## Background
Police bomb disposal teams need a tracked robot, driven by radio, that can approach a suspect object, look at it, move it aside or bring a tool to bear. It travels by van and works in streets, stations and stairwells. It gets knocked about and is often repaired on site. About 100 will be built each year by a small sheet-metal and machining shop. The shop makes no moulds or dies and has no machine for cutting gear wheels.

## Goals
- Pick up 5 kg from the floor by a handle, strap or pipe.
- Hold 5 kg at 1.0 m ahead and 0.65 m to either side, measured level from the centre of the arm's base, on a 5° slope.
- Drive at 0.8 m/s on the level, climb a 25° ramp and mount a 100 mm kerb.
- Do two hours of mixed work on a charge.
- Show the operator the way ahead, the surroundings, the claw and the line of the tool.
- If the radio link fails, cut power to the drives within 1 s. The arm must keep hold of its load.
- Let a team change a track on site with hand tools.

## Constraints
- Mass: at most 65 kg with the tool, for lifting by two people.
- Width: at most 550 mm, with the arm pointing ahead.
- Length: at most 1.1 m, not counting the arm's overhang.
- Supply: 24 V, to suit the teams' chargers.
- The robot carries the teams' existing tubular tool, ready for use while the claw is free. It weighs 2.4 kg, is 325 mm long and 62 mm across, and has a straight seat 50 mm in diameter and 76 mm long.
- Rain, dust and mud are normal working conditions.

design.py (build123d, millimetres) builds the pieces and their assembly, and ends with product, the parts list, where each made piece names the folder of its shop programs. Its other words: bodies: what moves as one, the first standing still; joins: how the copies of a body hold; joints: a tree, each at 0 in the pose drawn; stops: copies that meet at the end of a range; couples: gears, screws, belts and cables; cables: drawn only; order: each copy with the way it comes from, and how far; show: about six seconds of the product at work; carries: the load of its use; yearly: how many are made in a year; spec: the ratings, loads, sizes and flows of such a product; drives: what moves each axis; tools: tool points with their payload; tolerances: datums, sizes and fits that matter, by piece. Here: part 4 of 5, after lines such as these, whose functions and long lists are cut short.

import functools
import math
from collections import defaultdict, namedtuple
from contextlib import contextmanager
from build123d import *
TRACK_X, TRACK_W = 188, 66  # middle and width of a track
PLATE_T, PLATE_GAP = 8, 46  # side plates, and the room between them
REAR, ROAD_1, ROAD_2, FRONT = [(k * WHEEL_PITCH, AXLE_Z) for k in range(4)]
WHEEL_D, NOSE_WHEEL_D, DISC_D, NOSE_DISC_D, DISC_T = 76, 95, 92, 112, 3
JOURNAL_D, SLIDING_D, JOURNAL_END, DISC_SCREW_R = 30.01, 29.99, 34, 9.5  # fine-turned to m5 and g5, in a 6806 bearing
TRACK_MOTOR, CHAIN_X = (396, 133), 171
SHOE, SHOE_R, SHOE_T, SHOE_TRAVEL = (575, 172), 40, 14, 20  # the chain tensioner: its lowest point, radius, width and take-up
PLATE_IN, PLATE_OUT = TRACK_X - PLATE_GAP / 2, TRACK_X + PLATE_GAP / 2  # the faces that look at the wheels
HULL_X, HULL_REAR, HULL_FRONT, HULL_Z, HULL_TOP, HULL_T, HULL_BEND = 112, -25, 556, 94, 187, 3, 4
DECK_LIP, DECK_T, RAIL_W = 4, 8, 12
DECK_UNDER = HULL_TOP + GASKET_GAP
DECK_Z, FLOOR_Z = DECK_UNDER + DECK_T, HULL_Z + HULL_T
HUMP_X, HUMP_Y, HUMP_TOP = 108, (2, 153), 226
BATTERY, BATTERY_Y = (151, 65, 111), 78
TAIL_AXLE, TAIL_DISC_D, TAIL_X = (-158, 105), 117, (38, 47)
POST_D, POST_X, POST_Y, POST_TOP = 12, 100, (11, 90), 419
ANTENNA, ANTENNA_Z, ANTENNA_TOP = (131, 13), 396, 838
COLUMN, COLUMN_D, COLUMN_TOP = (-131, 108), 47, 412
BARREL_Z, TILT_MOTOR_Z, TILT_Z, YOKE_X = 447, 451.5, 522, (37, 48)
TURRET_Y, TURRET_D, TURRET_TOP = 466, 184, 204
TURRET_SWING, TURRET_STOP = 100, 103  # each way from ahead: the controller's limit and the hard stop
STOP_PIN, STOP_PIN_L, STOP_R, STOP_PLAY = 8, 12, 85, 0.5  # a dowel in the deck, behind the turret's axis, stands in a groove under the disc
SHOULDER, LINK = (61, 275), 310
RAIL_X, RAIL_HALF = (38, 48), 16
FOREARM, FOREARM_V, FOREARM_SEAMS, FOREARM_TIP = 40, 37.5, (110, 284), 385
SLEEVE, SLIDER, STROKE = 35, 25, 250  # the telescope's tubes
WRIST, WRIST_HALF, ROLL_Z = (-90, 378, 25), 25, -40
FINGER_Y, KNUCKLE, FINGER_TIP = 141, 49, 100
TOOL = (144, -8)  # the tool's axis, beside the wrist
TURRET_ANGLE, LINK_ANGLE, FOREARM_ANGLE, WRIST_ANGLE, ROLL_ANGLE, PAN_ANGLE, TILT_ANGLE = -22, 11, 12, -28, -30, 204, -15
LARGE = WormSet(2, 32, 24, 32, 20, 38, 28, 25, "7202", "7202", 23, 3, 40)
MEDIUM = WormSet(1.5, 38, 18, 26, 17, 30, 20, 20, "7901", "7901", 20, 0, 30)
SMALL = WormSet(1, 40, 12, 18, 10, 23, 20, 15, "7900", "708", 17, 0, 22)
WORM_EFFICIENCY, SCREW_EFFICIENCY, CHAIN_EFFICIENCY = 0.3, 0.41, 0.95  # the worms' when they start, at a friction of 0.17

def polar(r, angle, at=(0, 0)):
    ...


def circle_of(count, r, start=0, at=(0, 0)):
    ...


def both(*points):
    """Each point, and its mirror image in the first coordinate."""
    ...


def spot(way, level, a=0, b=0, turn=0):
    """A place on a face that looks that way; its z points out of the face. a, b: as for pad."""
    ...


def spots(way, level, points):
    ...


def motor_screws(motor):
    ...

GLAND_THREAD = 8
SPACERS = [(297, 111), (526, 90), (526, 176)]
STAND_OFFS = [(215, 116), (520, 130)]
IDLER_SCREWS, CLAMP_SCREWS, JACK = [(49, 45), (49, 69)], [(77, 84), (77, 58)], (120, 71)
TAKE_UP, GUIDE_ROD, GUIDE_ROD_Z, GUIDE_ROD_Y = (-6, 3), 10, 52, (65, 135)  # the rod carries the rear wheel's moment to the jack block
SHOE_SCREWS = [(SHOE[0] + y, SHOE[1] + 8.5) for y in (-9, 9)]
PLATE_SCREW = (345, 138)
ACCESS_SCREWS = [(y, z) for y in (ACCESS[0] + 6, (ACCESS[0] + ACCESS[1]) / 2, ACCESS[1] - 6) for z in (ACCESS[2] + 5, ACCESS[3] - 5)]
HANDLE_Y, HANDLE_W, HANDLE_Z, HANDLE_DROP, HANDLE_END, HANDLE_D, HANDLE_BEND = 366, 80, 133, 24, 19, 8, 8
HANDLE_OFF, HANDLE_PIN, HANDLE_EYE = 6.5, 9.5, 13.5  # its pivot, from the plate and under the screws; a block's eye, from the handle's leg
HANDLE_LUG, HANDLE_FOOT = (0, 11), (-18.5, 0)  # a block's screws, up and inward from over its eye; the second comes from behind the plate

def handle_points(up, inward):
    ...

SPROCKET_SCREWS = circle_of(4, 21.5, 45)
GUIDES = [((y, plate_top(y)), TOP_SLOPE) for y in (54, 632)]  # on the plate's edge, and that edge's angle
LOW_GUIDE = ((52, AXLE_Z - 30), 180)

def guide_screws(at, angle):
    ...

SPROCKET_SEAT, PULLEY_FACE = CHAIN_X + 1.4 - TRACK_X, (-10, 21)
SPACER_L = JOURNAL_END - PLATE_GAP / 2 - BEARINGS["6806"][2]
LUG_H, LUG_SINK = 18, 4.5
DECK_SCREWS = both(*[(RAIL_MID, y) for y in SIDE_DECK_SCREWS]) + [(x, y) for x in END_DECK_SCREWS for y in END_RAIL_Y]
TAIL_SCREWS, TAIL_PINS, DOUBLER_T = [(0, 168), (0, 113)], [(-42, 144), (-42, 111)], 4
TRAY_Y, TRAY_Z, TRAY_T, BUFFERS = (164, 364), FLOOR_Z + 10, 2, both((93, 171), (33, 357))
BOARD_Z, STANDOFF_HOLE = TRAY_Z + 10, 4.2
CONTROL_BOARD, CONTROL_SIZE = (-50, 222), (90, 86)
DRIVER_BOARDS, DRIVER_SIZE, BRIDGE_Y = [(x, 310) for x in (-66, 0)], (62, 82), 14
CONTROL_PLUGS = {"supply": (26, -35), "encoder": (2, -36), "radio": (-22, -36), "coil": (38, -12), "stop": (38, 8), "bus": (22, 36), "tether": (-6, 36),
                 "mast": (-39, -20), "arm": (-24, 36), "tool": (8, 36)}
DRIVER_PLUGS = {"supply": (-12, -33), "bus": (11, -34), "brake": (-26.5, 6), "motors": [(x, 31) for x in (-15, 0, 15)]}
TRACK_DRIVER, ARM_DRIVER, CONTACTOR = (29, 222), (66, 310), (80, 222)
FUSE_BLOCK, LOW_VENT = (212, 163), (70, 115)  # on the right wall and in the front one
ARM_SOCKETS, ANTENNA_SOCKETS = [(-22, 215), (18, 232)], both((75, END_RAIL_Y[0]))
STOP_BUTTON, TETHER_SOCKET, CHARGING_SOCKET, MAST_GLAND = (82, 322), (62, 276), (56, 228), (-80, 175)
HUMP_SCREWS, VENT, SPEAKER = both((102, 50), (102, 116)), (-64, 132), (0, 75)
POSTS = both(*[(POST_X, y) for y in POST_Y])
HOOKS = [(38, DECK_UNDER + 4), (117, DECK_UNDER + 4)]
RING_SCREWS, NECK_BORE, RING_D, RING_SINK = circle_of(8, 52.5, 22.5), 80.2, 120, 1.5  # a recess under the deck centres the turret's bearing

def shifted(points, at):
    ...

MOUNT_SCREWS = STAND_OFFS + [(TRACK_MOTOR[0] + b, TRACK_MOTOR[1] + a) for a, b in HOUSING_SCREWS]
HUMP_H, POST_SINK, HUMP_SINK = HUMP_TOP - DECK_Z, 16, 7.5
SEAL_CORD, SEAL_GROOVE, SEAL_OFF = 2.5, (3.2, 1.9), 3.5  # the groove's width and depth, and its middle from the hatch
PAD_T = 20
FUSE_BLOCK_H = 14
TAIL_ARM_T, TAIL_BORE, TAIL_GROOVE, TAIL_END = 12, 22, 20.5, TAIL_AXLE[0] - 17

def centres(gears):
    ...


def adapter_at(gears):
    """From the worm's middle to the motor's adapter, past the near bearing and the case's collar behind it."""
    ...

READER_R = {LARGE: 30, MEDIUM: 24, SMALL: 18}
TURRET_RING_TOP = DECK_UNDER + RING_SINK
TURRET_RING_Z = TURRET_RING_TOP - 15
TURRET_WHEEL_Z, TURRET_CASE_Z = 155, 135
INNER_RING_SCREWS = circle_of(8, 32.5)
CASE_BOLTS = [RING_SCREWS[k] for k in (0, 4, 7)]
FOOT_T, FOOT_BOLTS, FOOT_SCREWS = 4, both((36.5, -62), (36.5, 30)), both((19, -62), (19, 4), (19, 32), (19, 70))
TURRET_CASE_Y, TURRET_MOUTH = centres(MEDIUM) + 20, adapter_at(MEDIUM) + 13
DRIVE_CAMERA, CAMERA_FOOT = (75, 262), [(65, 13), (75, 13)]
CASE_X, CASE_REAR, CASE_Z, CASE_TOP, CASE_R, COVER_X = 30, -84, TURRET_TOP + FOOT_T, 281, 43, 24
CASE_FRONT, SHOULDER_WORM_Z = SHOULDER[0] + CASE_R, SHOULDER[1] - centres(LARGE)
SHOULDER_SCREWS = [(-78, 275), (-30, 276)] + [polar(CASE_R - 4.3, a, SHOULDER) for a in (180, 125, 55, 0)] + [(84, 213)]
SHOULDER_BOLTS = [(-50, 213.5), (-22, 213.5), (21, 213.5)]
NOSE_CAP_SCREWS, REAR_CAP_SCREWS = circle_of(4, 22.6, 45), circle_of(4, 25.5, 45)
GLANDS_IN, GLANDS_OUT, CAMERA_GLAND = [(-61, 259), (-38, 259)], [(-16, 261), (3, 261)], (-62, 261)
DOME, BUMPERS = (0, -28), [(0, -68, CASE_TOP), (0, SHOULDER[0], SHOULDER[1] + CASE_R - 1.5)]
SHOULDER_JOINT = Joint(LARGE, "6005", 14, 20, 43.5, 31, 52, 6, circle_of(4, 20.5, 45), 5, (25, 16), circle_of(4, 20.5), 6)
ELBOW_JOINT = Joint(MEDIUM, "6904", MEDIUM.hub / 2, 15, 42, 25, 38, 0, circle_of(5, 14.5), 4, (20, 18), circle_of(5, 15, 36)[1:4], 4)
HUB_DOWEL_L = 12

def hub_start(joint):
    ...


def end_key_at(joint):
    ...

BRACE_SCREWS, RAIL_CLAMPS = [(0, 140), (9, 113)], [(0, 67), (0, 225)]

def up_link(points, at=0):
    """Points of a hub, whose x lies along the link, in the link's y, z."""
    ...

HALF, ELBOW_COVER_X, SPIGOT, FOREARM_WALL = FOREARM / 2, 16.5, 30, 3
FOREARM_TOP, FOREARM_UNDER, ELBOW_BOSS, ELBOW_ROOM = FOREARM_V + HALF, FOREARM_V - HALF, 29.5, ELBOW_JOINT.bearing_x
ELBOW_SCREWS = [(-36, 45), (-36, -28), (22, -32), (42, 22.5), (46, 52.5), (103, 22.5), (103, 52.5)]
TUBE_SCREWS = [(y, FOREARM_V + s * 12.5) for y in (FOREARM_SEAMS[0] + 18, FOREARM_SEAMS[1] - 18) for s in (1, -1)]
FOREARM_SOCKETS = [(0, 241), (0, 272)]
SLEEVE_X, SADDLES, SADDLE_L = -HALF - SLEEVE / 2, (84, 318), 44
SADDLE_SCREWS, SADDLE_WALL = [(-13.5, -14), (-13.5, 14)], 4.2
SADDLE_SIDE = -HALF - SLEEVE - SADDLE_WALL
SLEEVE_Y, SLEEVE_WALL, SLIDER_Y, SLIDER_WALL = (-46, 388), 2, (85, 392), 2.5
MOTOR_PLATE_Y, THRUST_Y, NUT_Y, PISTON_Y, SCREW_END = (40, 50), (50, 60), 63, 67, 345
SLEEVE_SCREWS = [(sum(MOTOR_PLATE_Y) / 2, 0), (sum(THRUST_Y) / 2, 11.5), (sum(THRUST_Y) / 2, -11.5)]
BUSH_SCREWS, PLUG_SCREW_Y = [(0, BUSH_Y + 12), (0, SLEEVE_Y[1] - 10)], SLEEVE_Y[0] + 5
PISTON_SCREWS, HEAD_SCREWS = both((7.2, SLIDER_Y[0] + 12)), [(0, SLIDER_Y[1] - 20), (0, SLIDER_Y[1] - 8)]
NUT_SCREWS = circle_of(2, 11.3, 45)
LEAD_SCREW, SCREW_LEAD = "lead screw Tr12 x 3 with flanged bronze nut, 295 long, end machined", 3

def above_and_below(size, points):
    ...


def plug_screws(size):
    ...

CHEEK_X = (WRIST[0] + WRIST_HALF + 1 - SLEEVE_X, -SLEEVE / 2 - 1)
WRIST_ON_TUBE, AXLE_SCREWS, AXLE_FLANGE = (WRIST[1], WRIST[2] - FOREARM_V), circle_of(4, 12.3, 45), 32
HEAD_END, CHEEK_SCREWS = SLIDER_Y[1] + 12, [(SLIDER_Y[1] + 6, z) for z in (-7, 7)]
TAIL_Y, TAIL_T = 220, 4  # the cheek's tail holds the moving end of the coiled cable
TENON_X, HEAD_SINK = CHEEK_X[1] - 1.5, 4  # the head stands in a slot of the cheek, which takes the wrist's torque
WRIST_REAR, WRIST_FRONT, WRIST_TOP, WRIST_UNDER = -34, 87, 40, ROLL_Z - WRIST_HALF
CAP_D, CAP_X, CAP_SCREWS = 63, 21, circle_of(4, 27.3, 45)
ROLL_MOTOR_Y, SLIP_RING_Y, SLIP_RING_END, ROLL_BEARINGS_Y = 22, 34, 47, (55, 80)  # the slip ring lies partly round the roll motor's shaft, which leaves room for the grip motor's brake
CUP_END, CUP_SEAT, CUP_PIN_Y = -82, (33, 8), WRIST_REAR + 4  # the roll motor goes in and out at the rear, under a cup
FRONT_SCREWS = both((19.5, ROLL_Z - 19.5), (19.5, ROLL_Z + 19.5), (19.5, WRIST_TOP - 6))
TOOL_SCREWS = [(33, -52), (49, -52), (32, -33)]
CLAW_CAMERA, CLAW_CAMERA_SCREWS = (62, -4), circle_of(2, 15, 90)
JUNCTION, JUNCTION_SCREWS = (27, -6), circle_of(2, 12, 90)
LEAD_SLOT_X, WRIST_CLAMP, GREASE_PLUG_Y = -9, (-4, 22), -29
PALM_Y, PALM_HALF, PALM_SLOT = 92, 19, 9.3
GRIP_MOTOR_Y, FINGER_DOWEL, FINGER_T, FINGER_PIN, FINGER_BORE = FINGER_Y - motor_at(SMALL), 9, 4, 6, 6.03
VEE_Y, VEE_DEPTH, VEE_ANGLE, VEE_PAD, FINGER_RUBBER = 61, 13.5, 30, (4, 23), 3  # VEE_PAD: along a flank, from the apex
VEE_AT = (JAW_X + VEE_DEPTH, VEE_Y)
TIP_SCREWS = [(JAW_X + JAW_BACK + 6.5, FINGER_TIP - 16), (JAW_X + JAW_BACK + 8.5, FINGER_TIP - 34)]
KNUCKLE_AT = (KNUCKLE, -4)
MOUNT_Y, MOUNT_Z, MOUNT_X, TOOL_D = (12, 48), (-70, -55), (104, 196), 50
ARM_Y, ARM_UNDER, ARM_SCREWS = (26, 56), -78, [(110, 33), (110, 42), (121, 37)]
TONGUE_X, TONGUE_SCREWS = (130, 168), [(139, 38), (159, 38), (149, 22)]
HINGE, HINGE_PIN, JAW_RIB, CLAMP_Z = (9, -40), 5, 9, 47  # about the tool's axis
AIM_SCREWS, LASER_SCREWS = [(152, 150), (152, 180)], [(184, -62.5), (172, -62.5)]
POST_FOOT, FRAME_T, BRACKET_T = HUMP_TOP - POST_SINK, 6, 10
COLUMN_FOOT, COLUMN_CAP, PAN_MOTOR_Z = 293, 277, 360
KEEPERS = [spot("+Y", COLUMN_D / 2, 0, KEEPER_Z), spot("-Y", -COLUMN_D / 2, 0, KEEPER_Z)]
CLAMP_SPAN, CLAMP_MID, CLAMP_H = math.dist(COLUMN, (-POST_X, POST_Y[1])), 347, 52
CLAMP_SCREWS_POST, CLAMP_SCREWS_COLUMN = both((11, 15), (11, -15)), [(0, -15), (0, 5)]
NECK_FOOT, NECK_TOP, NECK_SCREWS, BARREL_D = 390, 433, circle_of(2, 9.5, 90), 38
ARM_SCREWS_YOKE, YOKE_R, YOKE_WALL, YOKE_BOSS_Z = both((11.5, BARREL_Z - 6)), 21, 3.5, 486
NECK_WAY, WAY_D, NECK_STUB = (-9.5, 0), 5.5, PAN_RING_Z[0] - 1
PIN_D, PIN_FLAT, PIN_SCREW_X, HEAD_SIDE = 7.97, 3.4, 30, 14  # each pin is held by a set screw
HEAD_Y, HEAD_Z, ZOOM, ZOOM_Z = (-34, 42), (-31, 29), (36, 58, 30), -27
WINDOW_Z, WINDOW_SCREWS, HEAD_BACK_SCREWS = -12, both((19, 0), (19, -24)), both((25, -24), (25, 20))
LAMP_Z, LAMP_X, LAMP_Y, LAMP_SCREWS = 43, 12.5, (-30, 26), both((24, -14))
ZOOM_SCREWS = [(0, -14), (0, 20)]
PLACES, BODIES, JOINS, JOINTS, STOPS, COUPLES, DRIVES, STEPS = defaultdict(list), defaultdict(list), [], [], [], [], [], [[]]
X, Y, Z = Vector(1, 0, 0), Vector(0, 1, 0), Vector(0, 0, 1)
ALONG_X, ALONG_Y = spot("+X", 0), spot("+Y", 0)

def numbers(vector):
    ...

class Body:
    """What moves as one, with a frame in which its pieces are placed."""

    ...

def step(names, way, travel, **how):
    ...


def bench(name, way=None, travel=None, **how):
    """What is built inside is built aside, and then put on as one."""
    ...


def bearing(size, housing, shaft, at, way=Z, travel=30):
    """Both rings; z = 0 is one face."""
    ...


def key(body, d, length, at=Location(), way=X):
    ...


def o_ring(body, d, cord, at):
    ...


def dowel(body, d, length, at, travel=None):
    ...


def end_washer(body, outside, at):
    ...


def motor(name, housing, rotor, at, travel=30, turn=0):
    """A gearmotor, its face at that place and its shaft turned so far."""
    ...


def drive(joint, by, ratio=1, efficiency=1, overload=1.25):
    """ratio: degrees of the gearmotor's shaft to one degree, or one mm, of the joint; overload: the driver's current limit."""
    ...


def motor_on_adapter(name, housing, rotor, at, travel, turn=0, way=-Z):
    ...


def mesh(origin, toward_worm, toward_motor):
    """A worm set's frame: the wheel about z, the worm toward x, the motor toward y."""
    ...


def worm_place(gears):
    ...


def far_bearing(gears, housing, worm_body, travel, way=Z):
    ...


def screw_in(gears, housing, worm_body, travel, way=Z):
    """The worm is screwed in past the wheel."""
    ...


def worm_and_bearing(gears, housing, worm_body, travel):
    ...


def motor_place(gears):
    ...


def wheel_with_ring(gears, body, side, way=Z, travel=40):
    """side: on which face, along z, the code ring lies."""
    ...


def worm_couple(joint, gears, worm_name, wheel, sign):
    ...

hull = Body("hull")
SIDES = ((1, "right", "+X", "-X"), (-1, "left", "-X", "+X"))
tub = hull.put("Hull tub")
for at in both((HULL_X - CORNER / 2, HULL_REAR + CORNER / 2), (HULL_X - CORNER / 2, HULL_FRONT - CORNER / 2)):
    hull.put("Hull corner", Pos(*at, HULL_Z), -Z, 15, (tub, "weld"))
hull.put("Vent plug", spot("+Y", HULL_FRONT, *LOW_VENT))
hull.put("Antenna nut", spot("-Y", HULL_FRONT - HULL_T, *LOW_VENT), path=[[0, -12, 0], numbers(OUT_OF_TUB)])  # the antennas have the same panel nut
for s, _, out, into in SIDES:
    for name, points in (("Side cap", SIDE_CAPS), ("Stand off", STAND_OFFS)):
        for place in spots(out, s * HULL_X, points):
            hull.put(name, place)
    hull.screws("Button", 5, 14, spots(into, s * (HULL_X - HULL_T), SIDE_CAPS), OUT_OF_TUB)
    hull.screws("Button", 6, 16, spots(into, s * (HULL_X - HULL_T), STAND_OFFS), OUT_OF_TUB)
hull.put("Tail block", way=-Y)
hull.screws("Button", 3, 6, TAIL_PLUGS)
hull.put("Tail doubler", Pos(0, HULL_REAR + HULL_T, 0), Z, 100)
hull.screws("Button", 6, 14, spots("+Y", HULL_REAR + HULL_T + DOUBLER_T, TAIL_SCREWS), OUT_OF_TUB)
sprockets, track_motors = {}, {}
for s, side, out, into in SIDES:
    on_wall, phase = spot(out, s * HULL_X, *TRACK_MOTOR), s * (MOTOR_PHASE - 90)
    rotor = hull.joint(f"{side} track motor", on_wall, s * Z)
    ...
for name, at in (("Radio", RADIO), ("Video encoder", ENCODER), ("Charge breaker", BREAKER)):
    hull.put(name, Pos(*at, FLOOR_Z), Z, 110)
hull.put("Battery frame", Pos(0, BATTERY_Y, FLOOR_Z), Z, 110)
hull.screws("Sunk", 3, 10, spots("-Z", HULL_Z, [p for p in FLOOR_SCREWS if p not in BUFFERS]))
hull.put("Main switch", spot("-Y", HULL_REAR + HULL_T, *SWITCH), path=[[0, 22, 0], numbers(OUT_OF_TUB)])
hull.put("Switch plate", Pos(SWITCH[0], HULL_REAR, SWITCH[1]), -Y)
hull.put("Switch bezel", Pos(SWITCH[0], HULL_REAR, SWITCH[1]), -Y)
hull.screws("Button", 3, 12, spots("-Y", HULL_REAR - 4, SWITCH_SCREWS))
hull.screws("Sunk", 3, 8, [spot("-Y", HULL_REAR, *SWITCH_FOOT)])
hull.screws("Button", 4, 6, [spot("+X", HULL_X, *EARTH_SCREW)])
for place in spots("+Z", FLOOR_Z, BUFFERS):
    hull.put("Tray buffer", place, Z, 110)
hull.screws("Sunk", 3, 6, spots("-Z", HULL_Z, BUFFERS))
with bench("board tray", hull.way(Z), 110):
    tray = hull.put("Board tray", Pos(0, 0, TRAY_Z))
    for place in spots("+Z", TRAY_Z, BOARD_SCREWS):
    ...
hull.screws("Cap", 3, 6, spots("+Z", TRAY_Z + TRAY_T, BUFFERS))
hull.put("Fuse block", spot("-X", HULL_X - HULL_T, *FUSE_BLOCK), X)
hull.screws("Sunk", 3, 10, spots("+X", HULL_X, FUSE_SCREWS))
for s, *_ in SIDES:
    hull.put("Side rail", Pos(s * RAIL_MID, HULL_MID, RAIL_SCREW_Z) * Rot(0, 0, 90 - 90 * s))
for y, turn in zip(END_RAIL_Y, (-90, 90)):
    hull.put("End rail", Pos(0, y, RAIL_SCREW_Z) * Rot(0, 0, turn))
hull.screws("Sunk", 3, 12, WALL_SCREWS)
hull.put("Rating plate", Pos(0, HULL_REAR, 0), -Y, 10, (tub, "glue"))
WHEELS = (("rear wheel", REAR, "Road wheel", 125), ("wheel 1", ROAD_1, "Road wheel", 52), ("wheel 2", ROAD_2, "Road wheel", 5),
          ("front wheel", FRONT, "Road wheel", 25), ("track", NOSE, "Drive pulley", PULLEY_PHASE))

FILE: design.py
for s, side, out, into in SIDES:
    inside, outside = s * PLATE_IN, s * PLATE_OUT
    inner_back, outer_back = inside - s * PLATE_T, outside + s * PLATE_T
    wheels = {name: hull.joint(f"{side} {name}", Pos(s * TRACK_X, *at), X) for name, at, _, _ in WHEELS}
    middles = {name: spot(out, s * TRACK_X, *at, s * (phase - 90)) for name, at, _, phase in WHEELS}
    tight_rings, names = {}, {}

    def wheel_bearings(plate, which, outer):
        for name in which:
            ring, inner_ring = bearing("6806", hull, wheels[name], middles[name] * Pos(0, 0, PLATE_GAP / 2 if outer else -PLATE_GAP / 2 - 7), -Z if outer else Z, 15)
            JOINS.append([ring, plate, "press"])
            if not outer:
                tight_rings[name] = inner_ring

    def track_guides(sign, x, guides):
        for at, angle in guides:
            on_edge = hull.at(Plane((x, *at), (0, *polar(sign, angle)), (sign, 0, 0)).location)
            on_edge.put("Track guide", travel=12)
            on_edge.screws("Cap", 3, 12, spots("+Z", 6, guide_screws((0, 0), 0)))

    front = [name for name, *_ in WHEELS[1:]]
    with bench(f"{side} inner plate", hull.way(s * X), 40):
        wheel_bearings(hull.put(f"{side.capitalize()} inner plate", Pos(inside, 0, 0)), front, False)
        for place in spots(out, inside, SPACERS):
            hull.put("Plate spacer", place)
        hull.put("Jack block", Pos(s * TRACK_X, *JACK), s * X)
        hull.screws("Cap", 6, 20, spots(into, inner_back, SPACERS[:2]))
        hull.screws("Sunk", 6, 20, spots(into, inner_back, SPACERS[2:]))
        hull.screws("Sunk", 5, 16, [spot(into, inner_back, JACK[0], JACK[1] - 14)])
        hull.put("Chain shoe", Pos(inside + s * SHOE_T / 2, *SHOE), s * X)
        hull.screws("Cap", 5, 20, spots(into, inner_back, SHOE_SCREWS))
        track_guides(-s, inner_back, GUIDES)
    hull.screws("Sunk", 6, 20, spots(out, inside, STAND_OFFS + MOUNT_SCREWS[-4:]))
    for name, _, wheel, _ in WHEELS[1:]:
        if name == "track":
            with bench(f"{side} pulley", hull.way(s * X), 40):
                names[name] = wheels[name].put(wheel, middles[name])
                chain_wheel = wheels[name].put("Chain wheel", middles[name] * Pos(0, 0, CHAIN_X - TRACK_X), -Z)
                wheels[name].at(middles[name]).screws("Button", 4, 10, spots("-Z", SPROCKET_SEAT - 2.8, SPROCKET_SCREWS))
        else:
            names[name] = wheels[name].put(wheel, middles[name])
    chain = hull.put("Chain", Pos(s * CHAIN_X, 0, 0), in_place="wound")
    with bench(f"{side} idler", hull.way(-Y), 90):
        block = hull.put("Idler block", Pos(s * TRACK_X, 0, 0))
        JOINS.append([dowel(hull, GUIDE_ROD, GUIDE_ROD_Y[1] - GUIDE_ROD_Y[0], spot("+Y", GUIDE_ROD_Y[0], s * TRACK_X, GUIDE_ROD_Z), 30), block, "press"])
        hull.put("Jack stud", spot("+Y", 135, s * TRACK_X, JACK[1]), Z, 20)
        hull.put("Lock nut", spot("+Y", 87, s * TRACK_X, JACK[1]), Z, 55)
        hull.put("Thumb nut", spot("-Y", JACK[0] - 7, s * TRACK_X, JACK[1]), -Z, 45)
        for outer, way, x in ((False, into, inside), (True, out, outside)):
            place = Plane((x, *REAR), Y.cross(X * (1 if way == "+X" else -1)), X * (1 if way == "+X" else -1)).location
            with bench(f"{side} {'outer' if outer else 'inner'} idler plate", hull.at(place).way(Z), 30):
                wheel_bearings(hull.put("Idler plate", place), ["rear wheel"], outer)
            hull.screws("Sunk", 5, 16, spots(way, outer_back if outer else inner_back, IDLER_SCREWS))
            if not outer:
                names["rear wheel"] = wheels["rear wheel"].put("Road wheel", middles["rear wheel"])
    with bench(f"{side} outer plate", hull.way(s * X), 40):
        wheel_bearings(hull.put(f"{side.capitalize()} outer plate", Pos(outside, 0, 0)), front, True)
        pivot = Plane((outer_back + s * HANDLE_OFF, HANDLE_Y, HANDLE_Z), Y, X).location
        handle = hull.joint(f"{side} handle", pivot, s * -X, range=[-5.5, 90], slack=True).put("Handle", pivot, s * Z)
        for name, place, away in zip(("Mirrored handle block", "Handle block")[::s], spots(out, outer_back, handle_points(0, 0)), (s * Y, -s * Y)):
            lug = hull.put(name, place, away, 24)
        STOPS.append({"joint": f"{side} handle", "at": 90, "between": [handle, lug]})
        hull.screws("Cap", 4, 20, spots(out, outer_back + s * (LUG_H - LUG_SINK), handle_points(*HANDLE_LUG)))
        hull.screws("Sunk", 4, 14, spots(into, outside, handle_points(*HANDLE_FOOT)))
    JOINS += [[tight_rings[name], names[name], "press"] for name in names]
    hull.screws("Cap", 6, 20, spots(out, outer_back, SPACERS[:2]))
    hull.screws("Sunk", 6, 20, spots(out, outer_back, SPACERS[2:]))
    hull.screws("Sunk", 5, 16, [spot(out, outer_back, JACK[0], JACK[1] - 14)])
    track = hull.put("Track", Pos(s * TRACK_X, 0, 0), s * X, 90)
    hull.screws("Button", 5, 16, spots(out, outer_back, CLAMP_SCREWS) + spots(into, inner_back, CLAMP_SCREWS))
    for name, *_ in WHEELS:
        for end in (Rot(0, 180, 0), Location()):
            on_end = wheels[name].at(middles[name] * end * Pos(0, 0, JOURNAL_END))
            on_end.put("Wheel spacer", Pos(0, 0, -SPACER_L), travel=8)
            on_end.put("Nose disc" if name == "track" else "Wheel disc", travel=8)
            if name == "front wheel" and end == Location():
                on_end.put("Drive hub", Pos(0, 0, DISC_T))
                on_end.screws("Cap", 5, 16, spots("+Z", DISC_T + 5, circle_of(2, DISC_SCREW_R)))
            else:
                on_end.screws("Cap", 5, 12, spots("+Z", DISC_T, circle_of(2, DISC_SCREW_R)))
    track_guides(s, outer_back, GUIDES + [LOW_GUIDE])
    hull.put("Access cover", Pos(outer_back + (s - 1) * 0.75, 0, 0), s * X)
    hull.screws("Button", 3, 8, spots(out, outer_back + s * 1.5, ACCESS_SCREWS))
    hull.screws("Button", 4, 6, [spot(out, outer_back, *PLATE_SCREW)])
    COUPLES.append({"follows": f"{side} track motor", "drive": f"{side} track", "between": [chain_wheel, sprockets[s]], "belt": chain})
    COUPLES += [{"follows": f"{side} {name}", "drive": f"{side} track", "between": [names["track"], names[name]], "belt": track} for name in names if name != "track"]

# Tail wheels
with bench("tail", hull.way(-Y), 40):
    arm = hull.put("Tail arm")
    hull.put("Tail axle", spot("+X", 0, *TAIL_AXLE), Z, 60, (arm, "press"))
    hull.screws("Set", 4, 6, [spot("-Y", TAIL_AXLE[0] - TAIL_GROOVE / 2 - 6, 0, TAIL_AXLE[1])])
    for s, side, out, _ in SIDES:
        place = spot(out, s * TAIL_X[0], *TAIL_AXLE)
        hull.joint(f"{side} tail wheel", place).put("Tail disc", place)
        end_washer(hull, 15, spot(out, s * (TAIL_X[1] + 0.2), *TAIL_AXLE))
for place in spots("+X", 13, TAIL_PINS):
    hull.put("Tail pin", place, Z, 35)

# Deck, with the turret's bearing and drive
on_axis = hull.at(Pos(0, TURRET_Y, 0))
turret = on_axis.joint("turret", Pos(0, 0, DECK_Z), range=[-TURRET_SWING - TURRET_ANGLE, TURRET_SWING - TURRET_ANGLE]).at(Rot(0, 0, TURRET_ANGLE))
turret_set = mesh((0, 0, TURRET_WHEEL_Z), Y, -X)
in_bore, phase = on_axis.at(turret_set * worm_place(MEDIUM)), (90 - TURRET_ANGLE) * MEDIUM.teeth
turret_worm, in_case = in_bore.joint("turret worm"), in_bore.at(Rot(0, 0, phase))
hull.put("Deck gasket", Pos(0, 0, HULL_TOP))
step([hull.place("Deck washer", place) for place in spots("+Z", HULL_TOP, DECK_SCREWS)], hull.way(Z), 10)
with bench("deck", hull.way(Z), 90):
    deck = hull.put("Deck", Pos(0, 0, DECK_UNDER))
    hull.put("Hatch liner", Pos(0, 0, DECK_UNDER), Z, 20, (deck, "glue"))
    JOINS.append([stop_pin := dowel(on_axis, STOP_PIN, STOP_PIN_L, Pos(0, -STOP_R, DECK_UNDER)), deck, "press"])
    step([on_axis.place("Turret outer ring", Pos(0, 0, TURRET_RING_Z)), turret.place("Turret inner ring", Pos(0, 0, TURRET_RING_Z))], hull.way(-Z), 30)
    on_axis.screws("Cap", 5, 16, spots("-Z", TURRET_RING_Z + 5.4, [p for p in RING_SCREWS if p not in CASE_BOLTS]))
    with bench("turret disc", hull.way(Z), 30):
        turret_disc = turret.put("Turret disc", Pos(0, 0, TURRET_RING_TOP))
        o_ring(turret, 77, 2, Pos(0, 0, TURRET_RING_TOP + 3.3))
    turret.screws("Cap", 5, 20, spots("+Z", TURRET_TOP - 6, INNER_RING_SCREWS[::2]))
    spindle = Body("turret", on_axis.frame * Pos(0, 0, TURRET_RING_Z) * Rot(0, 0, TURRET_ANGLE))
    spindle.put("Turret spindle", way=-Z)
    spindle.screws("Sunk", 5, 16, spots("-Z", -5, INNER_RING_SCREWS[1::2]))
    key(spindle, MEDIUM.bore, 14, Pos(0, 0, TURRET_WHEEL_Z - TURRET_RING_Z - 3))
    turret_wheel = wheel_with_ring(MEDIUM, turret.at(Pos(0, 0, TURRET_WHEEL_Z)), -1, -Z)
    end_washer(turret, 26, spot("-Z", TURRET_WHEEL_Z - MEDIUM.hub / 2))
    with bench("turret case", hull.way(-Z), 50):
        on_axis.put("Turret case")
        far_bearing(MEDIUM, in_case, turret_worm, 70)
    on_axis.screws("Cap", 5, 55, spots("-Z", TURRET_CASE_Z + 5, CASE_BOLTS))
    worm_couple("turret", MEDIUM, worm_and_bearing(MEDIUM, in_case, turret_worm, 70), turret_wheel, -1)
    drive("turret", motor_on_adapter("Turret", in_bore, turret_worm, motor_place(MEDIUM), 30, -phase), MEDIUM.teeth, WORM_EFFICIENCY)
    middle = -adapter_at(MEDIUM) - 5
    on_axis.screws("Sunk", 5, 12, [spot("-Z", TURRET_CASE_Z, middle, centres(MEDIUM)), spot("+Y", TURRET_CASE_Y, middle, TURRET_WHEEL_Z)])
    on_axis.put("Angle reader", spot("-Z", TURRET_WHEEL_Z - MEDIUM.face / 2 - 1.5, 0, -READER_R[MEDIUM]), Z, 15)
    for name, points in (("Arm socket", ARM_SOCKETS), ("Tether socket", [TETHER_SOCKET]), ("Charging socket", [CHARGING_SOCKET]), ("Gland", [MAST_GLAND]),
                         ("Stop button", [STOP_BUTTON]), ("Antenna socket", ANTENNA_SOCKETS)):
        for place in spots("+Z", DECK_Z, points):
            hull.put(name, place)
    for y, z in HOOKS:
        hull.put("Cable hook", Pos(HULL_X + DECK_LIP, y, z), X)
    hull.screws("Button", 3, 12, spots("+X", HULL_X + DECK_LIP + 6, HOOKS))
STOPS += [{"joint": "turret", "at": s * TURRET_STOP - TURRET_ANGLE, "between": [turret_disc, stop_pin]} for s in (-1, 1)]
hull.screws("Button", 4, 20, spots("+Z", DECK_Z, DECK_SCREWS))
TABS = [BATTERY_Y + a * (BATTERY[1] + 0.1) / 2 + b * 22 for a in (-1, 1) for b in (-1, 1)]
batteries = [hull.put("Battery", Pos(0, BATTERY_Y + s * (BATTERY[1] + 0.1) / 2, FLOOR_Z), Z, 130) for s in (1, -1)]
hull.put("Battery fuse", Pos(0, TABS[0], FLOOR_Z + BATTERY[2]), Z, 15, (batteries[1], "press"))
with bench("battery cover", hull.way(Z), 40):
    cover = hull.put("Battery cover", Pos(0, 0, DECK_Z))
    hull.put("Battery pad", Pos(0, BATTERY_Y, HUMP_TOP - 4 - PAD_T), -Z, 30, (cover, "glue"))
    hull.put("Hatch seal", Pos(0, 0, DECK_Z + SEAL_GROOVE[1] / 2), -Z, 10)
    hull.put("Vent plug", spot("+Z", HUMP_TOP, *VENT))
hull.screws("Cap", 4, 30, spots("+Z", HUMP_TOP - HUMP_SINK, HUMP_SCREWS))
ARM_PLUGS = [spot("+Z", DECK_Z + 3, *at, turn) for at, turn in zip(ARM_SOCKETS, (80, 75))]
ANTENNA_PLUGS = [spot("+Z", DECK_Z + 3, *at, turn) for at, turn in zip(ANTENNA_SOCKETS, (0, 180))]
for name, places in (("Arm plug", ARM_PLUGS), ("Antenna plug", ANTENNA_PLUGS)):
    for place in places:
        hull.put(name, place)

# Shoulder, lower link and elbow
link = turret.joint("link", Pos(0, *SHOULDER), X, name="shoulder", range=[-105 - LINK_ANGLE, 75 - LINK_ANGLE]).at(Pos(0, *SHOULDER) * Rot(LINK_ANGLE, 0, 0))
bend = FOREARM_ANGLE - LINK_ANGLE
forearm = link.joint("forearm", Pos(0, 0, LINK), X, name="elbow", range=[-86 - bend, 94 - bend]).at(Pos(0, 0, LINK) * Rot(bend, 0, 0))


def joint_rotor(joint, shaft):
    """Shaft, keys, wheel and code ring, along the link's x."""
    on_shaft = link.at(shaft * ALONG_X)
    on_shaft.put("Shoulder shaft" if joint is SHOULDER_JOINT else "Elbow shaft")
    for turn in (0, 180):
        key(on_shaft, joint.gears.bore, joint.key[0], Rot(0, 0, turn))
    return wheel_with_ring(joint.gears, on_shaft, -1, Z, 60)


def joint_hubs(joint, shaft):
    for way in ("+X", "-X"):
        on_end = link.at(shaft * spot(way, 0))
        with bench("hub", on_end.way(Z), 30):
            hub = on_end.put("Shoulder hub" if joint is SHOULDER_JOINT else "Elbow hub")
            JOINS.extend([dowel(on_end, joint.dowel, HUB_DOWEL_L, Pos(*at, RAIL_X[0] - HUB_DOWEL_L / 2)), hub, "press"] for at in joint.dowels)
            o_ring(on_end, joint.nose - 2.5, 1.5, Pos(0, 0, RAIL_X[0] - 10.1))
        key(on_end, joint.end_d, joint.key[1], Pos(0, 0, end_key_at(joint)), Z)


shoulder_set = mesh((0, *SHOULDER), -Z, -Y) * worm_place(LARGE)
shoulder_worm, phase = turret.joint("shoulder worm", shoulder_set), LINK_ANGLE * LARGE.teeth
in_case = turret.at(shoulder_set * Rot(0, 0, phase))
with bench("shoulder", hull.way(Z), 20):
    case = turret.put("Shoulder case")
    rings = [bearing("6005", turret, link, spot("+X", -26, *SHOULDER), Z, 60)]
    bearing(LARGE.near, in_case, shoulder_worm, Pos(0, 0, LARGE.seat), -Z, 90)
    with bench("shoulder rotor", turret.way(X), 80):
        shoulder_wheel = joint_rotor(SHOULDER_JOINT, Location())
    worm_couple("shoulder", LARGE, screw_in(LARGE, in_case, shoulder_worm, 80, -Z), shoulder_wheel, 1)
    far_bearing(LARGE, in_case, shoulder_worm, 30, -Z)
    cap = turret.at(spot("+Y", CASE_FRONT, 0, SHOULDER_WORM_Z))
    cap.put("Worm cap")
    cap.screws("Cap", 3, 10, spots("+Z", 4, NOSE_CAP_SCREWS))
    drive("shoulder", motor_on_adapter("Shoulder", turret.at(shoulder_set), shoulder_worm, motor_place(LARGE), 130, -phase), LARGE.teeth, WORM_EFFICIENCY)
    middle = SHOULDER[0] - adapter_at(LARGE) - 4
    turret.screws("Sunk", 4, 16, [spot("-X", -CASE_X, middle, SHOULDER_WORM_Z)])
    turret.screws("Sunk", 4, 12, [spot("+X", COVER_X, middle, SHOULDER_WORM_Z)])
    lid = turret.at(spot("-Y", CASE_REAR, 0, SHOULDER_WORM_Z))
    lid.put("Motor lid")
    lid.screws("Button", 3, 8, spots("+Z", 1.5, REAR_CAP_SCREWS))
    with bench("shoulder cover", turret.way(X), 40):
        cover = turret.put("Shoulder cover")
        rings.append(bearing("6005", turret, link, spot("+X", 14, *SHOULDER), -Z, 20))
    JOINS += [[rings[0][0], case, "press"], [rings[1][0], cover, "press"]]
    turret.screws("Cap", 3, 10, spots("+X", CASE_X - 3, SHOULDER_SCREWS))
    turret.screws("Cap", 4, 12, spots("+X", CASE_X, SHOULDER_BOLTS))
    turret.put("Angle reader", spot("-X", -LARGE.face / 2 - 1.5, *polar(READER_R[LARGE], 215, SHOULDER)), Z, 25)
    turret.put("Wiring cap", Pos(*DOME, CASE_TOP))
    turret.screws("Cap", 3, 8, spots("+Z", CASE_TOP + 2, shifted(circle_of(2, 16, 90), DOME)))
    for at in BUMPERS:
        turret.put("Arm bumper", Pos(*at))
    turret.screws("Cap", 3, 8, [Pos(x, y, z + 2.5) for x, y, z in BUMPERS])
    turret.put("Shoulder foot", Pos(0, 0, TURRET_TOP), -Z)
    turret.screws("Sunk", 4, 10, spots("-Z", TURRET_TOP, FOOT_SCREWS))
turret.screws("Button", 5, 10, spots("+Z", CASE_Z, FOOT_BOLTS))
for name, places in (("Large gland", spots("-X", -CASE_X, GLANDS_IN)), ("Gland", [spot("-X", -CASE_X, *GLANDS_OUT[0]), spot("+X", CASE_X, *CAMERA_GLAND)]),
                     ("Twin gland", [spot("-X", -CASE_X, *GLANDS_OUT[1])])):
    for place in places:
        turret.put(name, place, Z, GLAND_THREAD + 2)
joint_hubs(SHOULDER_JOINT, Location())
link.put("Left rail", way=-X, travel=20)
link.screws("Cap", 5, 16, spots("-X", -RAIL_X[1], up_link(SHOULDER_JOINT.screws)))
for place in spots("-X", -RAIL_X[1], RAIL_CLAMPS):
    link.put("Cable clamp", place, Z, 12)
link.screws("Button", 4, 14, spots("-X", -RAIL_X[1] - 10, RAIL_CLAMPS))

elbow = Pos(0, 0, LINK)
elbow_set = mesh((0, 0, 0), Z, Y) * worm_place(MEDIUM)
elbow_worm, phase = forearm.joint("elbow worm", elbow_set), -bend * MEDIUM.teeth
in_case = forearm.at(elbow_set * Rot(0, 0, phase))
with bench("elbow", forearm.way(X), 30):
    case = forearm.put("Elbow case")
    rings = [bearing("6904", forearm, link, spot("+X", -hub_start(ELBOW_JOINT)), Z, 50)]
    far_bearing(MEDIUM, in_case, elbow_worm, 180)
    with bench("elbow rotor", forearm.way(X), 70):
        elbow_wheel = joint_rotor(ELBOW_JOINT, elbow)
    worm_couple("elbow", MEDIUM, worm_and_bearing(MEDIUM, in_case, elbow_worm, 180), elbow_wheel, -1)
    drive("elbow", motor_on_adapter("Elbow", forearm.at(elbow_set), elbow_worm, motor_place(MEDIUM), 135, -phase), MEDIUM.teeth, WORM_EFFICIENCY)
    middle = adapter_at(MEDIUM) + 5
    forearm.screws("Sunk", 5, 12, [spot("+Z", FOREARM_TOP, 0, middle), spot("-X", -HALF, middle, centres(MEDIUM))])
    with bench("elbow cover", forearm.way(X), 40):
        cover = forearm.put("Elbow cover")
        rings.append(bearing("6904", forearm, link, spot("+X", ELBOW_ROOM), -Z, 20))
    JOINS += [[rings[0][0], case, "press"], [rings[1][0], cover, "press"]]
    forearm.screws("Cap", 2.5, 6, spots("+X", HALF - 2.3, ELBOW_SCREWS))
    forearm.put("Angle reader", spot("-X", -MEDIUM.face / 2 - 1.5, 0, -READER_R[MEDIUM]), Z, 25)
    joint_hubs(ELBOW_JOINT, elbow)
    forearm.put("Forearm tube", way=Y, travel=70)
    forearm.put("Forearm nose", way=Y)
    forearm.screws("Sunk", 3, 10, spots("+X", HALF, TUBE_SCREWS) + spots("-X", -HALF, TUBE_SCREWS))
    FOREARM_PLUGS = [spot("+Z", FOREARM_TOP + 3, *at, turn) for at, turn in zip(FOREARM_SOCKETS, (-100, 90))]
    for name, place in zip(("Forearm plug", "Wrist plug"), FOREARM_PLUGS):
        forearm.put("Forearm socket", place * Pos(0, 0, -3))
        forearm.put(name, place)
middle = [(a + b) / 2 for a, b in zip(*BRACE_SCREWS)]
link.put("Rail brace", Pos(0, *middle) * Rot(math.degrees(math.atan2(BRACE_SCREWS[1][0] - BRACE_SCREWS[0][0], BRACE_SCREWS[0][1] - BRACE_SCREWS[1][1])), 0, 0), X, 20)
link.screws("Cap", 4, 16, spots("-X", -RAIL_X[1], up_link(ELBOW_JOINT.screws, LINK)))
link.put("Right rail", way=X, travel=20)
link.screws("Cap", 5, 16, spots("+X", RAIL_X[1], up_link(SHOULDER_JOINT.screws)))
link.screws("Cap", 4, 16, spots("+X", RAIL_X[1], up_link(ELBOW_JOINT.screws, LINK)))
link.screws("Cap", 5, 20, spots("+X", RAIL_X[1], BRACE_SCREWS) + spots("-X", -RAIL_X[1], BRACE_SCREWS))
with bench("drive camera", hull.way(Z), 90):
    turret.put("Drive camera stand")
    turret.put("Drive camera", Pos(DRIVE_CAMERA[0], 0, DRIVE_CAMERA[1]))
    turret.screws("Cap", 3, 16, spots("-Z", 232, [(DRIVE_CAMERA[0] - 2, y) for y in (66, 75)]))
turret.screws("Cap", 4, 12, spots("+Z", TURRET_TOP + 5, CAMERA_FOOT))

# Telescope
sleeve = forearm.at(Pos(SLEEVE_X, 0, FOREARM_V))
slider = sleeve.joint("slider", Pos(0, SLEEVE_Y[1], 0), Y, "slide", "telescope", range=[0, STROKE])
lead_screw = sleeve.joint("lead screw", ALONG_Y)
with bench("telescope", forearm.way(-X), 30):
    sleeve.put("Outer tube")
    with bench("telescope drive", sleeve.way(Y), 420):
        block = sleeve.put("Thrust block")
        ring, inner_ring = bearing("6901", sleeve, lead_screw, spot("+Y", THRUST_Y[0]), -Z, 12)
        screw = lead_screw.put("Lead screw", ALONG_Y)
        JOINS += [[ring, block, "press"], [inner_ring, screw, "press"]]
        lead_screw.put("Circlip", spot("+Y", THRUST_Y[0] - 1), in_place="opened")
        with bench("telescope motor", sleeve.way(-Y), 30):
            sleeve.put("Telescope motor plate")
            drive("telescope", motor("Telescope", sleeve, lead_screw, spot("+Y", MOTOR_PLATE_Y[0])), 360 / SCREW_LEAD, SCREW_EFFICIENCY)
            sleeve.screws("Cap", 3, 10, spots("+Y", MOTOR_PLATE_Y[0] + 5, motor_screws(30)))
    sleeve.screws("Button", 3, 8, spots("-X", -SLEEVE / 2, SLEEVE_SCREWS) + [spot("+Z", SLEEVE / 2, 0, SLEEVE_SCREWS[0][0])])
    sleeve.put("Tube plug", way=-Y)
    sleeve.screws("Button", 3, 8, plug_screws(SLEEVE))
    with bench("inner tube", sleeve.way(Y), 340):
        slider.put("Inner tube")
        slider.put("Tube head", way=Y)
        slider.screws("Sunk", 3, 10, above_and_below(SLIDER, HEAD_SCREWS))
        bush = sleeve.put("Tube bush", way=-Y, travel=320)
        piston = slider.put("Tube piston", way=-Y)
        slider.screws("Sunk", 2.5, 8, above_and_below(SLIDER, PISTON_SCREWS))
        nut = slider.put("Lead nut", spot("+Y", NUT_Y), -Z)
        slider.at(spot("+Y", NUT_Y)).screws("Sunk", 2.5, 10, spots("-Z", 0, NUT_SCREWS))
    sleeve.screws("Button", 3, 4, above_and_below(SLEEVE, BUSH_SCREWS))
STOPS += [{"joint": "telescope", "at": 0, "between": [nut, screw]}, {"joint": "telescope", "at": STROKE, "between": [piston, bush]}]  # it finds its zero on the first, at low current
COUPLES.append({"follows": "lead screw", "drive": "telescope", "ratio": -360 / SCREW_LEAD, "between": [screw, nut], "unit": True})
for y in SADDLES:
    saddle = forearm.at(Pos(0, y, FOREARM_V))
    saddle.put("Tube saddle", way=-X, travel=70)
    saddle.screws("Sunk", 3, 8, spots("+Z", HALF + 3, SADDLE_SCREWS) + spots("-Z", -HALF - 3, SADDLE_SCREWS))
forearm.put("Cable clamp", spot("-X", SADDLE_SIDE, SADDLES[0], FOREARM_V, 90), Z, 12)
forearm.screws("Button", 4, 16, [spot("-X", SADDLE_SIDE - 10, SADDLES[0], FOREARM_V)])
forearm.screws("Set", 4, 6, [spot("-X", SADDLE_SIDE, SADDLES[1], FOREARM_V)])

# Wrist and claw
on_slider = Body("slider", forearm.frame * Pos(*WRIST))
wrist = on_slider.joint("wrist", way=X, name="wrist pitch", range=[-90 - WRIST_ANGLE, 90 - WRIST_ANGLE]).at(Rot(WRIST_ANGLE, 0, 0))
roll_axis = spot("+Y", 0, 0, ROLL_Z)
claw = wrist.joint("claw", roll_axis, name="claw roll").at(Pos(0, 0, ROLL_Z) * Rot(0, ROLL_ANGLE, 0))
wrist_set = mesh((0, 0, 0), Z, Y) * worm_place(SMALL)
wrist_worm, phase = wrist.joint("wrist pitch worm", wrist_set), -WRIST_ANGLE * SMALL.teeth
in_case = wrist.at(wrist_set * Rot(0, 0, phase))
axle = on_slider.at(ALONG_X)

with bench("wrist", forearm.way(-X), 30):
    case = wrist.put("Wrist case")
    rings = [bearing("6902", wrist, axle, spot("+X", -17), Z, 50)]
    far_bearing(SMALL, in_case, wrist_worm, 120)
    with bench("wrist axle", wrist.way(X), 60):
        cap = wrist.put("Wrist cap", ALONG_X)
        rings.append(bearing("6902", wrist, axle, spot("+X", 10), -Z, 15))
        axle.put("Wrist axle", travel=50)
        key(axle, SMALL.bore, 16)
        wrist_wheel = wheel_with_ring(SMALL, axle, -1, -Z)
    JOINS += [[rings[0][0], case, "press"], [rings[1][0], cap, "press"]]
    wrist.screws("Sunk", 3, 8, spots("+X", WRIST_HALF, CAP_SCREWS))
    end_washer(axle, 19, spot("-Z", -17))
    worm_couple("wrist pitch", SMALL, worm_and_bearing(SMALL, in_case, wrist_worm, 120), wrist_wheel, -1)
    drive("wrist pitch", motor_on_adapter("Wrist", wrist.at(wrist_set), wrist_worm, motor_place(SMALL), 90, -phase), SMALL.teeth, WORM_EFFICIENCY)
    middle = adapter_at(SMALL) + 4
    wrist.screws("Cap", 3, 10, [spot("+X", WRIST_HALF - 9, middle, centres(SMALL)), spot("-X", 9 - WRIST_HALF, middle, centres(SMALL))])
    wrist.put("Angle reader", spot("-X", -SMALL.face / 2 - 1.5, *polar(READER_R[SMALL], 180)), Z, 25)
    on_roll, spindle = wrist.at(roll_axis), claw.at(ALONG_Y)
    drive("claw roll", motor_on_adapter("Roll", on_roll, claw, Pos(0, 0, ROLL_MOTOR_Y), 85, ROLL_ANGLE))
    wrist.screws("Sunk", 5, 16, [spot("-X", -WRIST_HALF, ROLL_MOTOR_Y + 5, ROLL_Z), spot("-Z", WRIST_UNDER, 0, ROLL_MOTOR_Y + 5)])
    on_roll.put("Motor cup", way=-Z, travel=60)
    wrist.screws("Set", 3, 8, [spot(out, s * (WRIST_HALF - 1.7), CUP_PIN_Y, ROLL_Z) for s, _, out, _ in SIDES])
    on_roll.put("Gland", spot("-Z", CUP_END), Z, GLAND_THREAD + 2)
    with bench("roll spindle", wrist.way(Y), 60):
        shaft = spindle.put("Roll spindle")
        for y, way in zip(ROLL_BEARINGS_Y, (-Z, Z)):
            JOINS.append([bearing("6806", on_roll, claw, Pos(0, 0, y), way, 50)[1], shaft, "press"])
        slip_ring = [on_roll.place("Slip ring stator", Pos(0, 0, SLIP_RING_Y)), spindle.place("Slip ring rotor", Pos(0, 0, SLIP_RING_Y))]
        step(slip_ring, wrist.way(-Y), 15)
        JOINS += [[slip_ring[0], case, "glue"], [slip_ring[1], shaft, "glue"]]
    wrist.put("Wrist plate", way=Y, travel=45)
    wrist.screws("Sunk", 3, 10, spots("+Y", WRIST_FRONT + 3, FRONT_SCREWS))
    grip_set = claw.at(Plane((0, FINGER_Y, 0), Z, -Y).location)
    grip_worm = grip_set.joint("grip worm")
    drive("grip", motor_on_adapter("Grip", grip_set, grip_worm, motor_place(SMALL), 75, way=Z), SMALL.teeth, WORM_EFFICIENCY / 2)  # for each of the two fingers
    with bench("claw", claw.way(Y), 40):
        palm = claw.put("Palm")
        far_bearing(SMALL, grip_set, grip_worm, 80)
        worm_name = grip_worm.put("Small worm", travel=80)
        bearing(SMALL.near, grip_set, grip_worm, Pos(0, 0, SMALL.seat), Z, 40)
        for s, side, _, _ in SIDES:
            pivot = Pos(s * centres(SMALL), FINGER_Y, 0)
            finger = claw.joint(f"{side} finger", pivot, -s * Z, name="grip" if s > 0 else None, range=[-0.1, 50]).at(pivot * Rot(0, 90 - 90 * s, 0))
            with bench(f"{side} finger", claw.way(s * X), 40):
                wheel = Body(finger.name, claw.frame * pivot).put("Finger wheel", Rot(0, 0, 90 + 90 * s - 90 / SMALL.teeth))
                plates = [finger.put("Finger plate", Pos(0, 0, z), way) for z, way in ((5, Z), (-5 - FINGER_T, -Z))]
                for at in circle_of(2, FINGER_DOWEL):
                    pin = dowel(finger, 4, 18, Pos(*at, -9))
                    JOINS += [[pin, other, "press"] for other in (wheel, *plates)]
                finger.put("Knuckle spacer", Pos(*KNUCKLE_AT), X)
                tip = finger.put("Finger tip", way=Y)
                finger.screws("Button", 3, 8, spots("+Z", 5 + FINGER_T, TIP_SCREWS + [KNUCKLE_AT]) + spots("-Z", -5 - FINGER_T, TIP_SCREWS + [KNUCKLE_AT]))
                for turn in (VEE_ANGLE, -VEE_ANGLE):
                    finger.put("Finger pad", Pos(*VEE_AT) * Rot(0, 0, turn) * Pos(0, math.copysign(sum(VEE_PAD) / 2, turn)), Z, 35, (tip, "glue"))
            JOINS.append([dowel(claw, FINGER_PIN, 36, pivot * Pos(0, 0, -18)), palm, "press"])
            if s > 0:
                worm_couple("grip", SMALL, worm_name, wheel, 1)
            else:
                COUPLES.append({"follows": "left finger", "drive": "grip worm", "ratio": 1 / SMALL.teeth, "between": [wheel, worm_name]})
    claw.screws("Sunk", 3, 12, [spot("+Z", PALM_HALF, 0, GRIP_MOTOR_Y + 4), spot("-Z", -PALM_HALF, 0, GRIP_MOTOR_Y + 4)])
    wrist.put("Grease plug", spot("-Y", GREASE_PLUG_Y, 0, centres(SMALL)), Z, 12)
    wrist.put("Claw camera", spot("-X", -WRIST_HALF, *CLAW_CAMERA))
    wrist.screws("Cap", 3, 6, spots("-X", -WRIST_HALF - 2, shifted(CLAW_CAMERA_SCREWS, CLAW_CAMERA)))
    wrist.put("Junction box", spot("-X", -WRIST_HALF, *JUNCTION))
    wrist.screws("Cap", 3, 10, spots("-X", -WRIST_HALF - 5, shifted(JUNCTION_SCREWS, JUNCTION)))
    wrist.put("Cable clamp", spot("-X", -WRIST_HALF, *WRIST_CLAMP, 90), Z, 12)
    wrist.screws("Button", 4, 16, [spot("-X", -WRIST_HALF - 10, *WRIST_CLAMP)])
    slider.put("Wrist cheek", way=X, travel=10)
    slider.put("Cable clamp", spot("-X", CHEEK_X[0], TAIL_Y, 0, 90), Z, 12)
    slider.screws("Button", 4, 14, [spot("-X", CHEEK_X[0] - 10, TAIL_Y)])
    slider.screws("Sunk", 4, 12, spots("+X", CHEEK_X[1], shifted(AXLE_SCREWS, WRIST_ON_TUBE)))
slider.screws("Cap", 5, 35, spots("+X", SLIDER / 2 - HEAD_SINK, CHEEK_SCREWS))

# Tool
wrist.put("Tool arm", way=X, travel=10)
wrist.screws("Cap", 4, 14, spots("+X", 34, TOOL_SCREWS))
with bench("tool mount", wrist.way(Y), 60):
    plate = wrist.put("Tool plate")
    on_tool = wrist.at(Pos(TOOL[0], sum(MOUNT_Y) / 2, TOOL[1]))
    wrist.put("Laser pointer", way=Y)
    wrist.screws("Cap", 3, 10, spots("+Y", MOUNT_Y[1] + 3, LASER_SCREWS))
    jaws = [on_tool.put(name, Rot(0, 0, turn)) for name, turn in (("Tool jaw", 0), ("Threaded jaw", 180))]
    for at in shifted(both(HINGE), TOOL):
        JOINS.append([dowel(wrist, HINGE_PIN, 36, spot("-Y", MOUNT_Y[1], *at)), plate, "press"])
    tool = wrist.put("Tool", spot("+Y", 0, *TOOL), -Z, 250)
    JOINS += [[jaw, tool, "clamp"] for jaw in jaws]
    on_tool.put("Clamp knob", spot("+X", 16, 0, CLAMP_Z - 1))
    with bench("tongue", wrist.way(-Z), 20):
        wrist.put("Tool tongue")
        wrist.put("Aiming camera", Pos(0, 0, MOUNT_Z[0] + 2))
        wrist.screws("Cap", 3, 10, spots("-Z", MOUNT_Z[0] - 3, AIM_SCREWS))
    wrist.screws("Sunk", 4, 16, spots("-Z", MOUNT_Z[0] - 8, TONGUE_SCREWS))
wrist.screws("Button", 4, 16, spots("-Z", ARM_UNDER, ARM_SCREWS))

# Frame and antennas
posts = [hull.put("Frame post", Pos(x, y, 0) * Rot(0, 0, 0 if x > 0 else 180)) for x, y in POSTS]
hull.screws("Button", 4, 12, [spot(out, s * HUMP_X, y, HUMP_TOP - 7) for s, _, out, _ in SIDES for y in POST_Y])
for s, *_ in SIDES:
    bracket = hull.at(Pos(0, 0, ANTENNA_Z - BRACKET_T / 2) * Rot(0, 90 - 90 * s, 0))
    bracket.put("Antenna bracket", way=s * Z)
    bracket.screws("Set", 4, 6, [spot("-Y", POST_Y[0] - 12, POST_X), spot("+Y", POST_Y[1] + 12, POST_X)])
    hull.put("Antenna", Pos(s * ANTENNA[0], ANTENNA[1], ANTENNA_Z))
    hull.put("Antenna nut", spot("-Z", ANTENNA_Z - BRACKET_T, s * ANTENNA[0], ANTENNA[1]))
hull.put("Frame top", Pos(0, 0, POST_TOP))
hull.screws("Sunk", 5, 16, spots("+Z", POST_TOP + FRAME_T, POSTS))

# Mast camera
toward_post = math.degrees(math.atan2(POST_Y[1] - COLUMN[1], -POST_X - COLUMN[0]))
column = hull.at(Pos(*COLUMN, 0) * Rot(0, 0, toward_post))
pan = hull.at(Pos(*COLUMN, 0)).joint("yoke", Pos(0, 0, COLUMN_TOP), name="camera pan").at(Rot(0, 0, PAN_ANGLE))
head = pan.joint("head", Pos(0, 0, TILT_Z), X, name="camera tilt", range=[-90 - TILT_ANGLE, 90 - TILT_ANGLE]).at(Pos(0, 0, TILT_Z) * Rot(TILT_ANGLE, 0, 0))
tilt_rotor = pan.joint("tilt motor", Pos(0, 0, TILT_MOTOR_Z), X)
clamp = column.at(Pos(0, 0, CLAMP_MID))
with bench("mast camera", column.way(-X), 40):
    tube = column.put("Camera column")
    drive("camera pan", pan_motor := motor("Pan", column, pan, Pos(0, 0, PAN_MOTOR_Z), 120, PAN_ANGLE - toward_post))
    column.screws("Cap", 2, 6, spots("+Z", PAN_MOTOR_Z + 3, motor_screws(22)))
    column.put("Column cap", way=-Z)
    column.screws("Sunk", 3, 12, [spot("+Y", COLUMN_D / 2, 0, COLUMN_FOOT + 6), spot("-Y", -COLUMN_D / 2, 0, COLUMN_FOOT + 6)])
    column.put("Mast connector", spot("-Z", COLUMN_CAP))
    bracket = clamp.put("Column bracket", way=X)
    clamp.screws("Cap", 4, 8, spots("+X", CLAMP_SPAN - 10.2, CLAMP_SCREWS_COLUMN))
    with bench("yoke", hull.way(Z), 55):
        pan.put("Yoke barrel")
        neck = pan.put("Pan neck", way=-Z)
        JOINS.append([neck, pan_motor[1], "glue"])  # the flat carries the torque, and retaining compound takes up its play
        pan.screws("Cap", 3, 16, spots("-Z", NECK_TOP - 10, NECK_SCREWS))
        pan.put("Cable sleeve", Pos(*NECK_WAY, NECK_FOOT), -Z, 58, (neck, "press"))
        for k in (1, 2):
            ring, inner_ring = bearing("6806", column, pan, Pos(0, 0, COLUMN_TOP - 7 * k), -Z, 25)
            JOINS += [[ring, tube, "press"], [inner_ring, neck, "press"]]
        slip_ring = [column.place("Pan ring stator"), pan.place("Pan ring rotor")]
        step(slip_ring, hull.way(-Z), 25)
        JOINS += [[slip_ring[0], tube, "glue"], [slip_ring[1], neck, "glue"]]
        for s, side, out, _ in SIDES:
            half = pan.at(Rot(0, 0, 90 - 90 * s))
            with bench(f"{side} yoke arm", half.way(X), 70):
                arm = half.put("Yoke arm")
                half.put("Tilt bush", spot("+X", YOKE_X[0], 0, TILT_Z), -Z, 12, (arm, "press"))
                if s > 0:
                    tilt_motor = motor("Tilt", half, tilt_rotor, spot("+X", YOKE_X[0], 0, TILT_MOTOR_Z))
                    half.screws("Sunk", 2, 8, spots("+X", YOKE_X[0] + YOKE_WALL, shifted(motor_screws(22), (0, TILT_MOTOR_Z))))
                else:
                    half.put("Cable bush", spot("+X", YOKE_X[0] + YOKE_WALL, 0, TILT_MOTOR_Z), Z, 15, (arm, "press"))
            half.screws("Sunk", 3, 8, spots("+X", YOKE_X[0] + YOKE_WALL, ARM_SCREWS_YOKE))
        with bench("camera head", hull.way(Z), 90):
            head.put("Camera case")
            head.put("Zoom camera", Pos(0, 0, ZOOM_Z), -Y, 90)
            head.screws("Sunk", 3, 8, spots("-Z", HEAD_Z[0], ZOOM_SCREWS))
            head.put("Camera window", spot("+Y", HEAD_Y[1], 0, WINDOW_Z))
            head.put("Camera bezel", way=Y)
            head.screws("Button", 3, 6, spots("+Y", HEAD_Y[1] + 2, WINDOW_SCREWS))
            head.put("Camera back", way=-Y)
            head.screws("Button", 3, 8, spots("-Y", HEAD_Y[0] - 2, HEAD_BACK_SCREWS))
            lamps = head.put("Lamp case")
            head.screws("Cap", 3, 30, spots("-Z", HEAD_Z[0] + 36, LAMP_SCREWS))
            for place in spots("+Y", LAMP_Y[1] - 2, both((LAMP_X, LAMP_Z))):
                head.put("Led lamp", place, Z, 20, (lamps, "glue"))
        pins = [head.put(name, spot(out, 0, turn=-90), Z, 30) for name, out in (("Tilt pin", "+X"), ("Cable pin", "-X"))]
        head.screws("Set", 3, 10, [spot("+Y", PIN_FLAT + 10, PIN_SCREW_X), spot("+Y", PIN_D / 2 + 10, -PIN_SCREW_X)])
        lane = YOKE_X[0] + YOKE_WALL + 0.6
        small = tilt_rotor.put("Motor pulley", spot("+X", lane, 0, TILT_MOTOR_Z), Z, 15, (tilt_motor[1], "glue"))  # flats carry the torque, and retaining compound keeps both pulleys in line
        large = head.put("Tilt pulley", spot("+X", lane, turn=-90), Z, 15, (pins[0], "glue"))
        COUPLES.append({"follows": "tilt motor", "drive": "camera tilt", "between": [large, small], "belt": pan.put("Tilt belt", Pos(lane, 0, 0), in_place="wound")})
        drive("camera tilt", tilt_motor)
        for s, *_ in SIDES:
            half = pan.at(Rot(0, 0, 90 - 90 * s))
            half.put("Yoke cover", way=X)
            half.screws("Button", 3, 8, [spot("+X", YOKE_X[1] + 1.5, 0, YOKE_BOSS_Z)])
    column.screws("Set", 3, 10, [place * Pos(0, 0, 0.5) for place in KEEPERS])
JOINS += [[name, posts[3], "clamp"] for name in (bracket, clamp.put("Column clamp", way=X, travel=20))]
clamp.screws("Cap", 4, 16, spots("+X", CLAMP_SPAN + 9, CLAMP_SCREWS_POST), 120 * Y)


# ---------------------------------------------------------------- cables; those inside, and those on the arm's left side

CABLES, RED, GREY = [], "red plastic", "grey plastic"


def cable(d, *runs, finish="black rubber"):
    """Each run is a body and corners in its frame; every corner is rounded as widely as its legs allow."""
    corners = [(body.name, Vector(body.point(*p))) for body, *points in runs for p in points]
    legs = [b - a for (_, a), (_, b) in zip(corners, corners[1:])]
    room = [leg.length * (1 if k in (0, len(legs) - 1) else 0.5) for k, leg in enumerate(legs)]
    through = [(*corners[0], legs[0])]
    for k, (body, corner) in enumerate(corners[1:-1]):
        cut = min(room[k], room[k + 1])
        through += [(body, corner + s * cut * leg.normalized(), leg) for s, leg in ((-1, legs[k]), (1, legs[k + 1]))]
    through.append((*corners[-1], legs[-1]))
    kept = [p for p, before in zip(through, [None, *through]) if not before or (p[1] - before[1]).length > d / 2]
    kept[-1] = through[-1]
    CABLES.append({"d": d, "finish": finish, "through": [[body, numbers(at), numbers(way.normalized())] for body, at, way in kept]})


def above(at, *heights):
    return [(*at, z) for z in heights]


def on_board(board, plug, z):
    """Up from a plug on that board."""
    return above((board[0] + plug[0], board[1] + plug[1]), BOARD_Z + 1.6, z)


def control(plug, z):
    return on_board(CONTROL_BOARD, CONTROL_PLUGS[plug], z)


def channel(board, k, z):
    return on_board(DRIVER_BOARDS[board], DRIVER_PLUGS["motors"][k], z)


def out_of(body, plug, height, reach, straight):
    """The run that leaves an angled plug."""
    return body.at(plug), (reach, 0, height), (reach + straight, 0, height)


def reverse(run):
    return run[0], *run[:0:-1]


# Supply: red leads are positive; the black returns meet on the track driver's negative terminal
TAB_X, TAB_Z, LEDGE, POLE = 66, FLOOR_Z + BATTERY[2] + 5, TRAY_Z + TRAY_T + 14, 2.5
NEGATIVE, BREAKER_TOP, ENCODER_TOP = (40, 186), FLOOR_Z + 20, FLOOR_Z + 36
DOWN_HATCH, FUSED_X, (FUSE_Y, FUSE_Z) = 81, HULL_X - HULL_T - FUSE_BLOCK_H, FUSE_BLOCK


def pole(run, s):
    """One of a plug's two leads."""
    return [(x + s * POLE, y, z) for x, y, z in run]


def arm_driver(x, end, z):
    """Up from a terminal on its rear (-1) or front (1) ledge."""
    return above((ARM_DRIVER[0] + x, ARM_DRIVER[1] + 34 * end), LEDGE, z)


cable(4, (hull, (TAB_X, TABS[1], TAB_Z), (TAB_X, TABS[2], TAB_Z)), finish=RED)
cable(4, (hull, (TAB_X, TABS[0], TAB_Z + 3), *above((DOWN_HATCH, TABS[0]), TAB_Z + 3, 165), (86, 8, 165)), finish=RED)
cable(4, (hull, (TAB_X, TABS[3], TAB_Z), *above((DOWN_HATCH, TABS[3]), TAB_Z + 3, 168), (DOWN_HATCH, 162, 168), *above(NEGATIVE, 168, LEDGE)))
cable(4, (hull, (94, 12, 146), (94, 192, 146), (94, 192, LEDGE)), finish=RED)
cable(4, (hull, (97, 12, FUSE_Z), (FUSED_X + 7, FUSE_Y - 36, FUSE_Z)), finish=RED)
cable(4, (hull, *above((80, 252), LEDGE, 146), *above((50, 258), 146, LEDGE)), finish=RED)
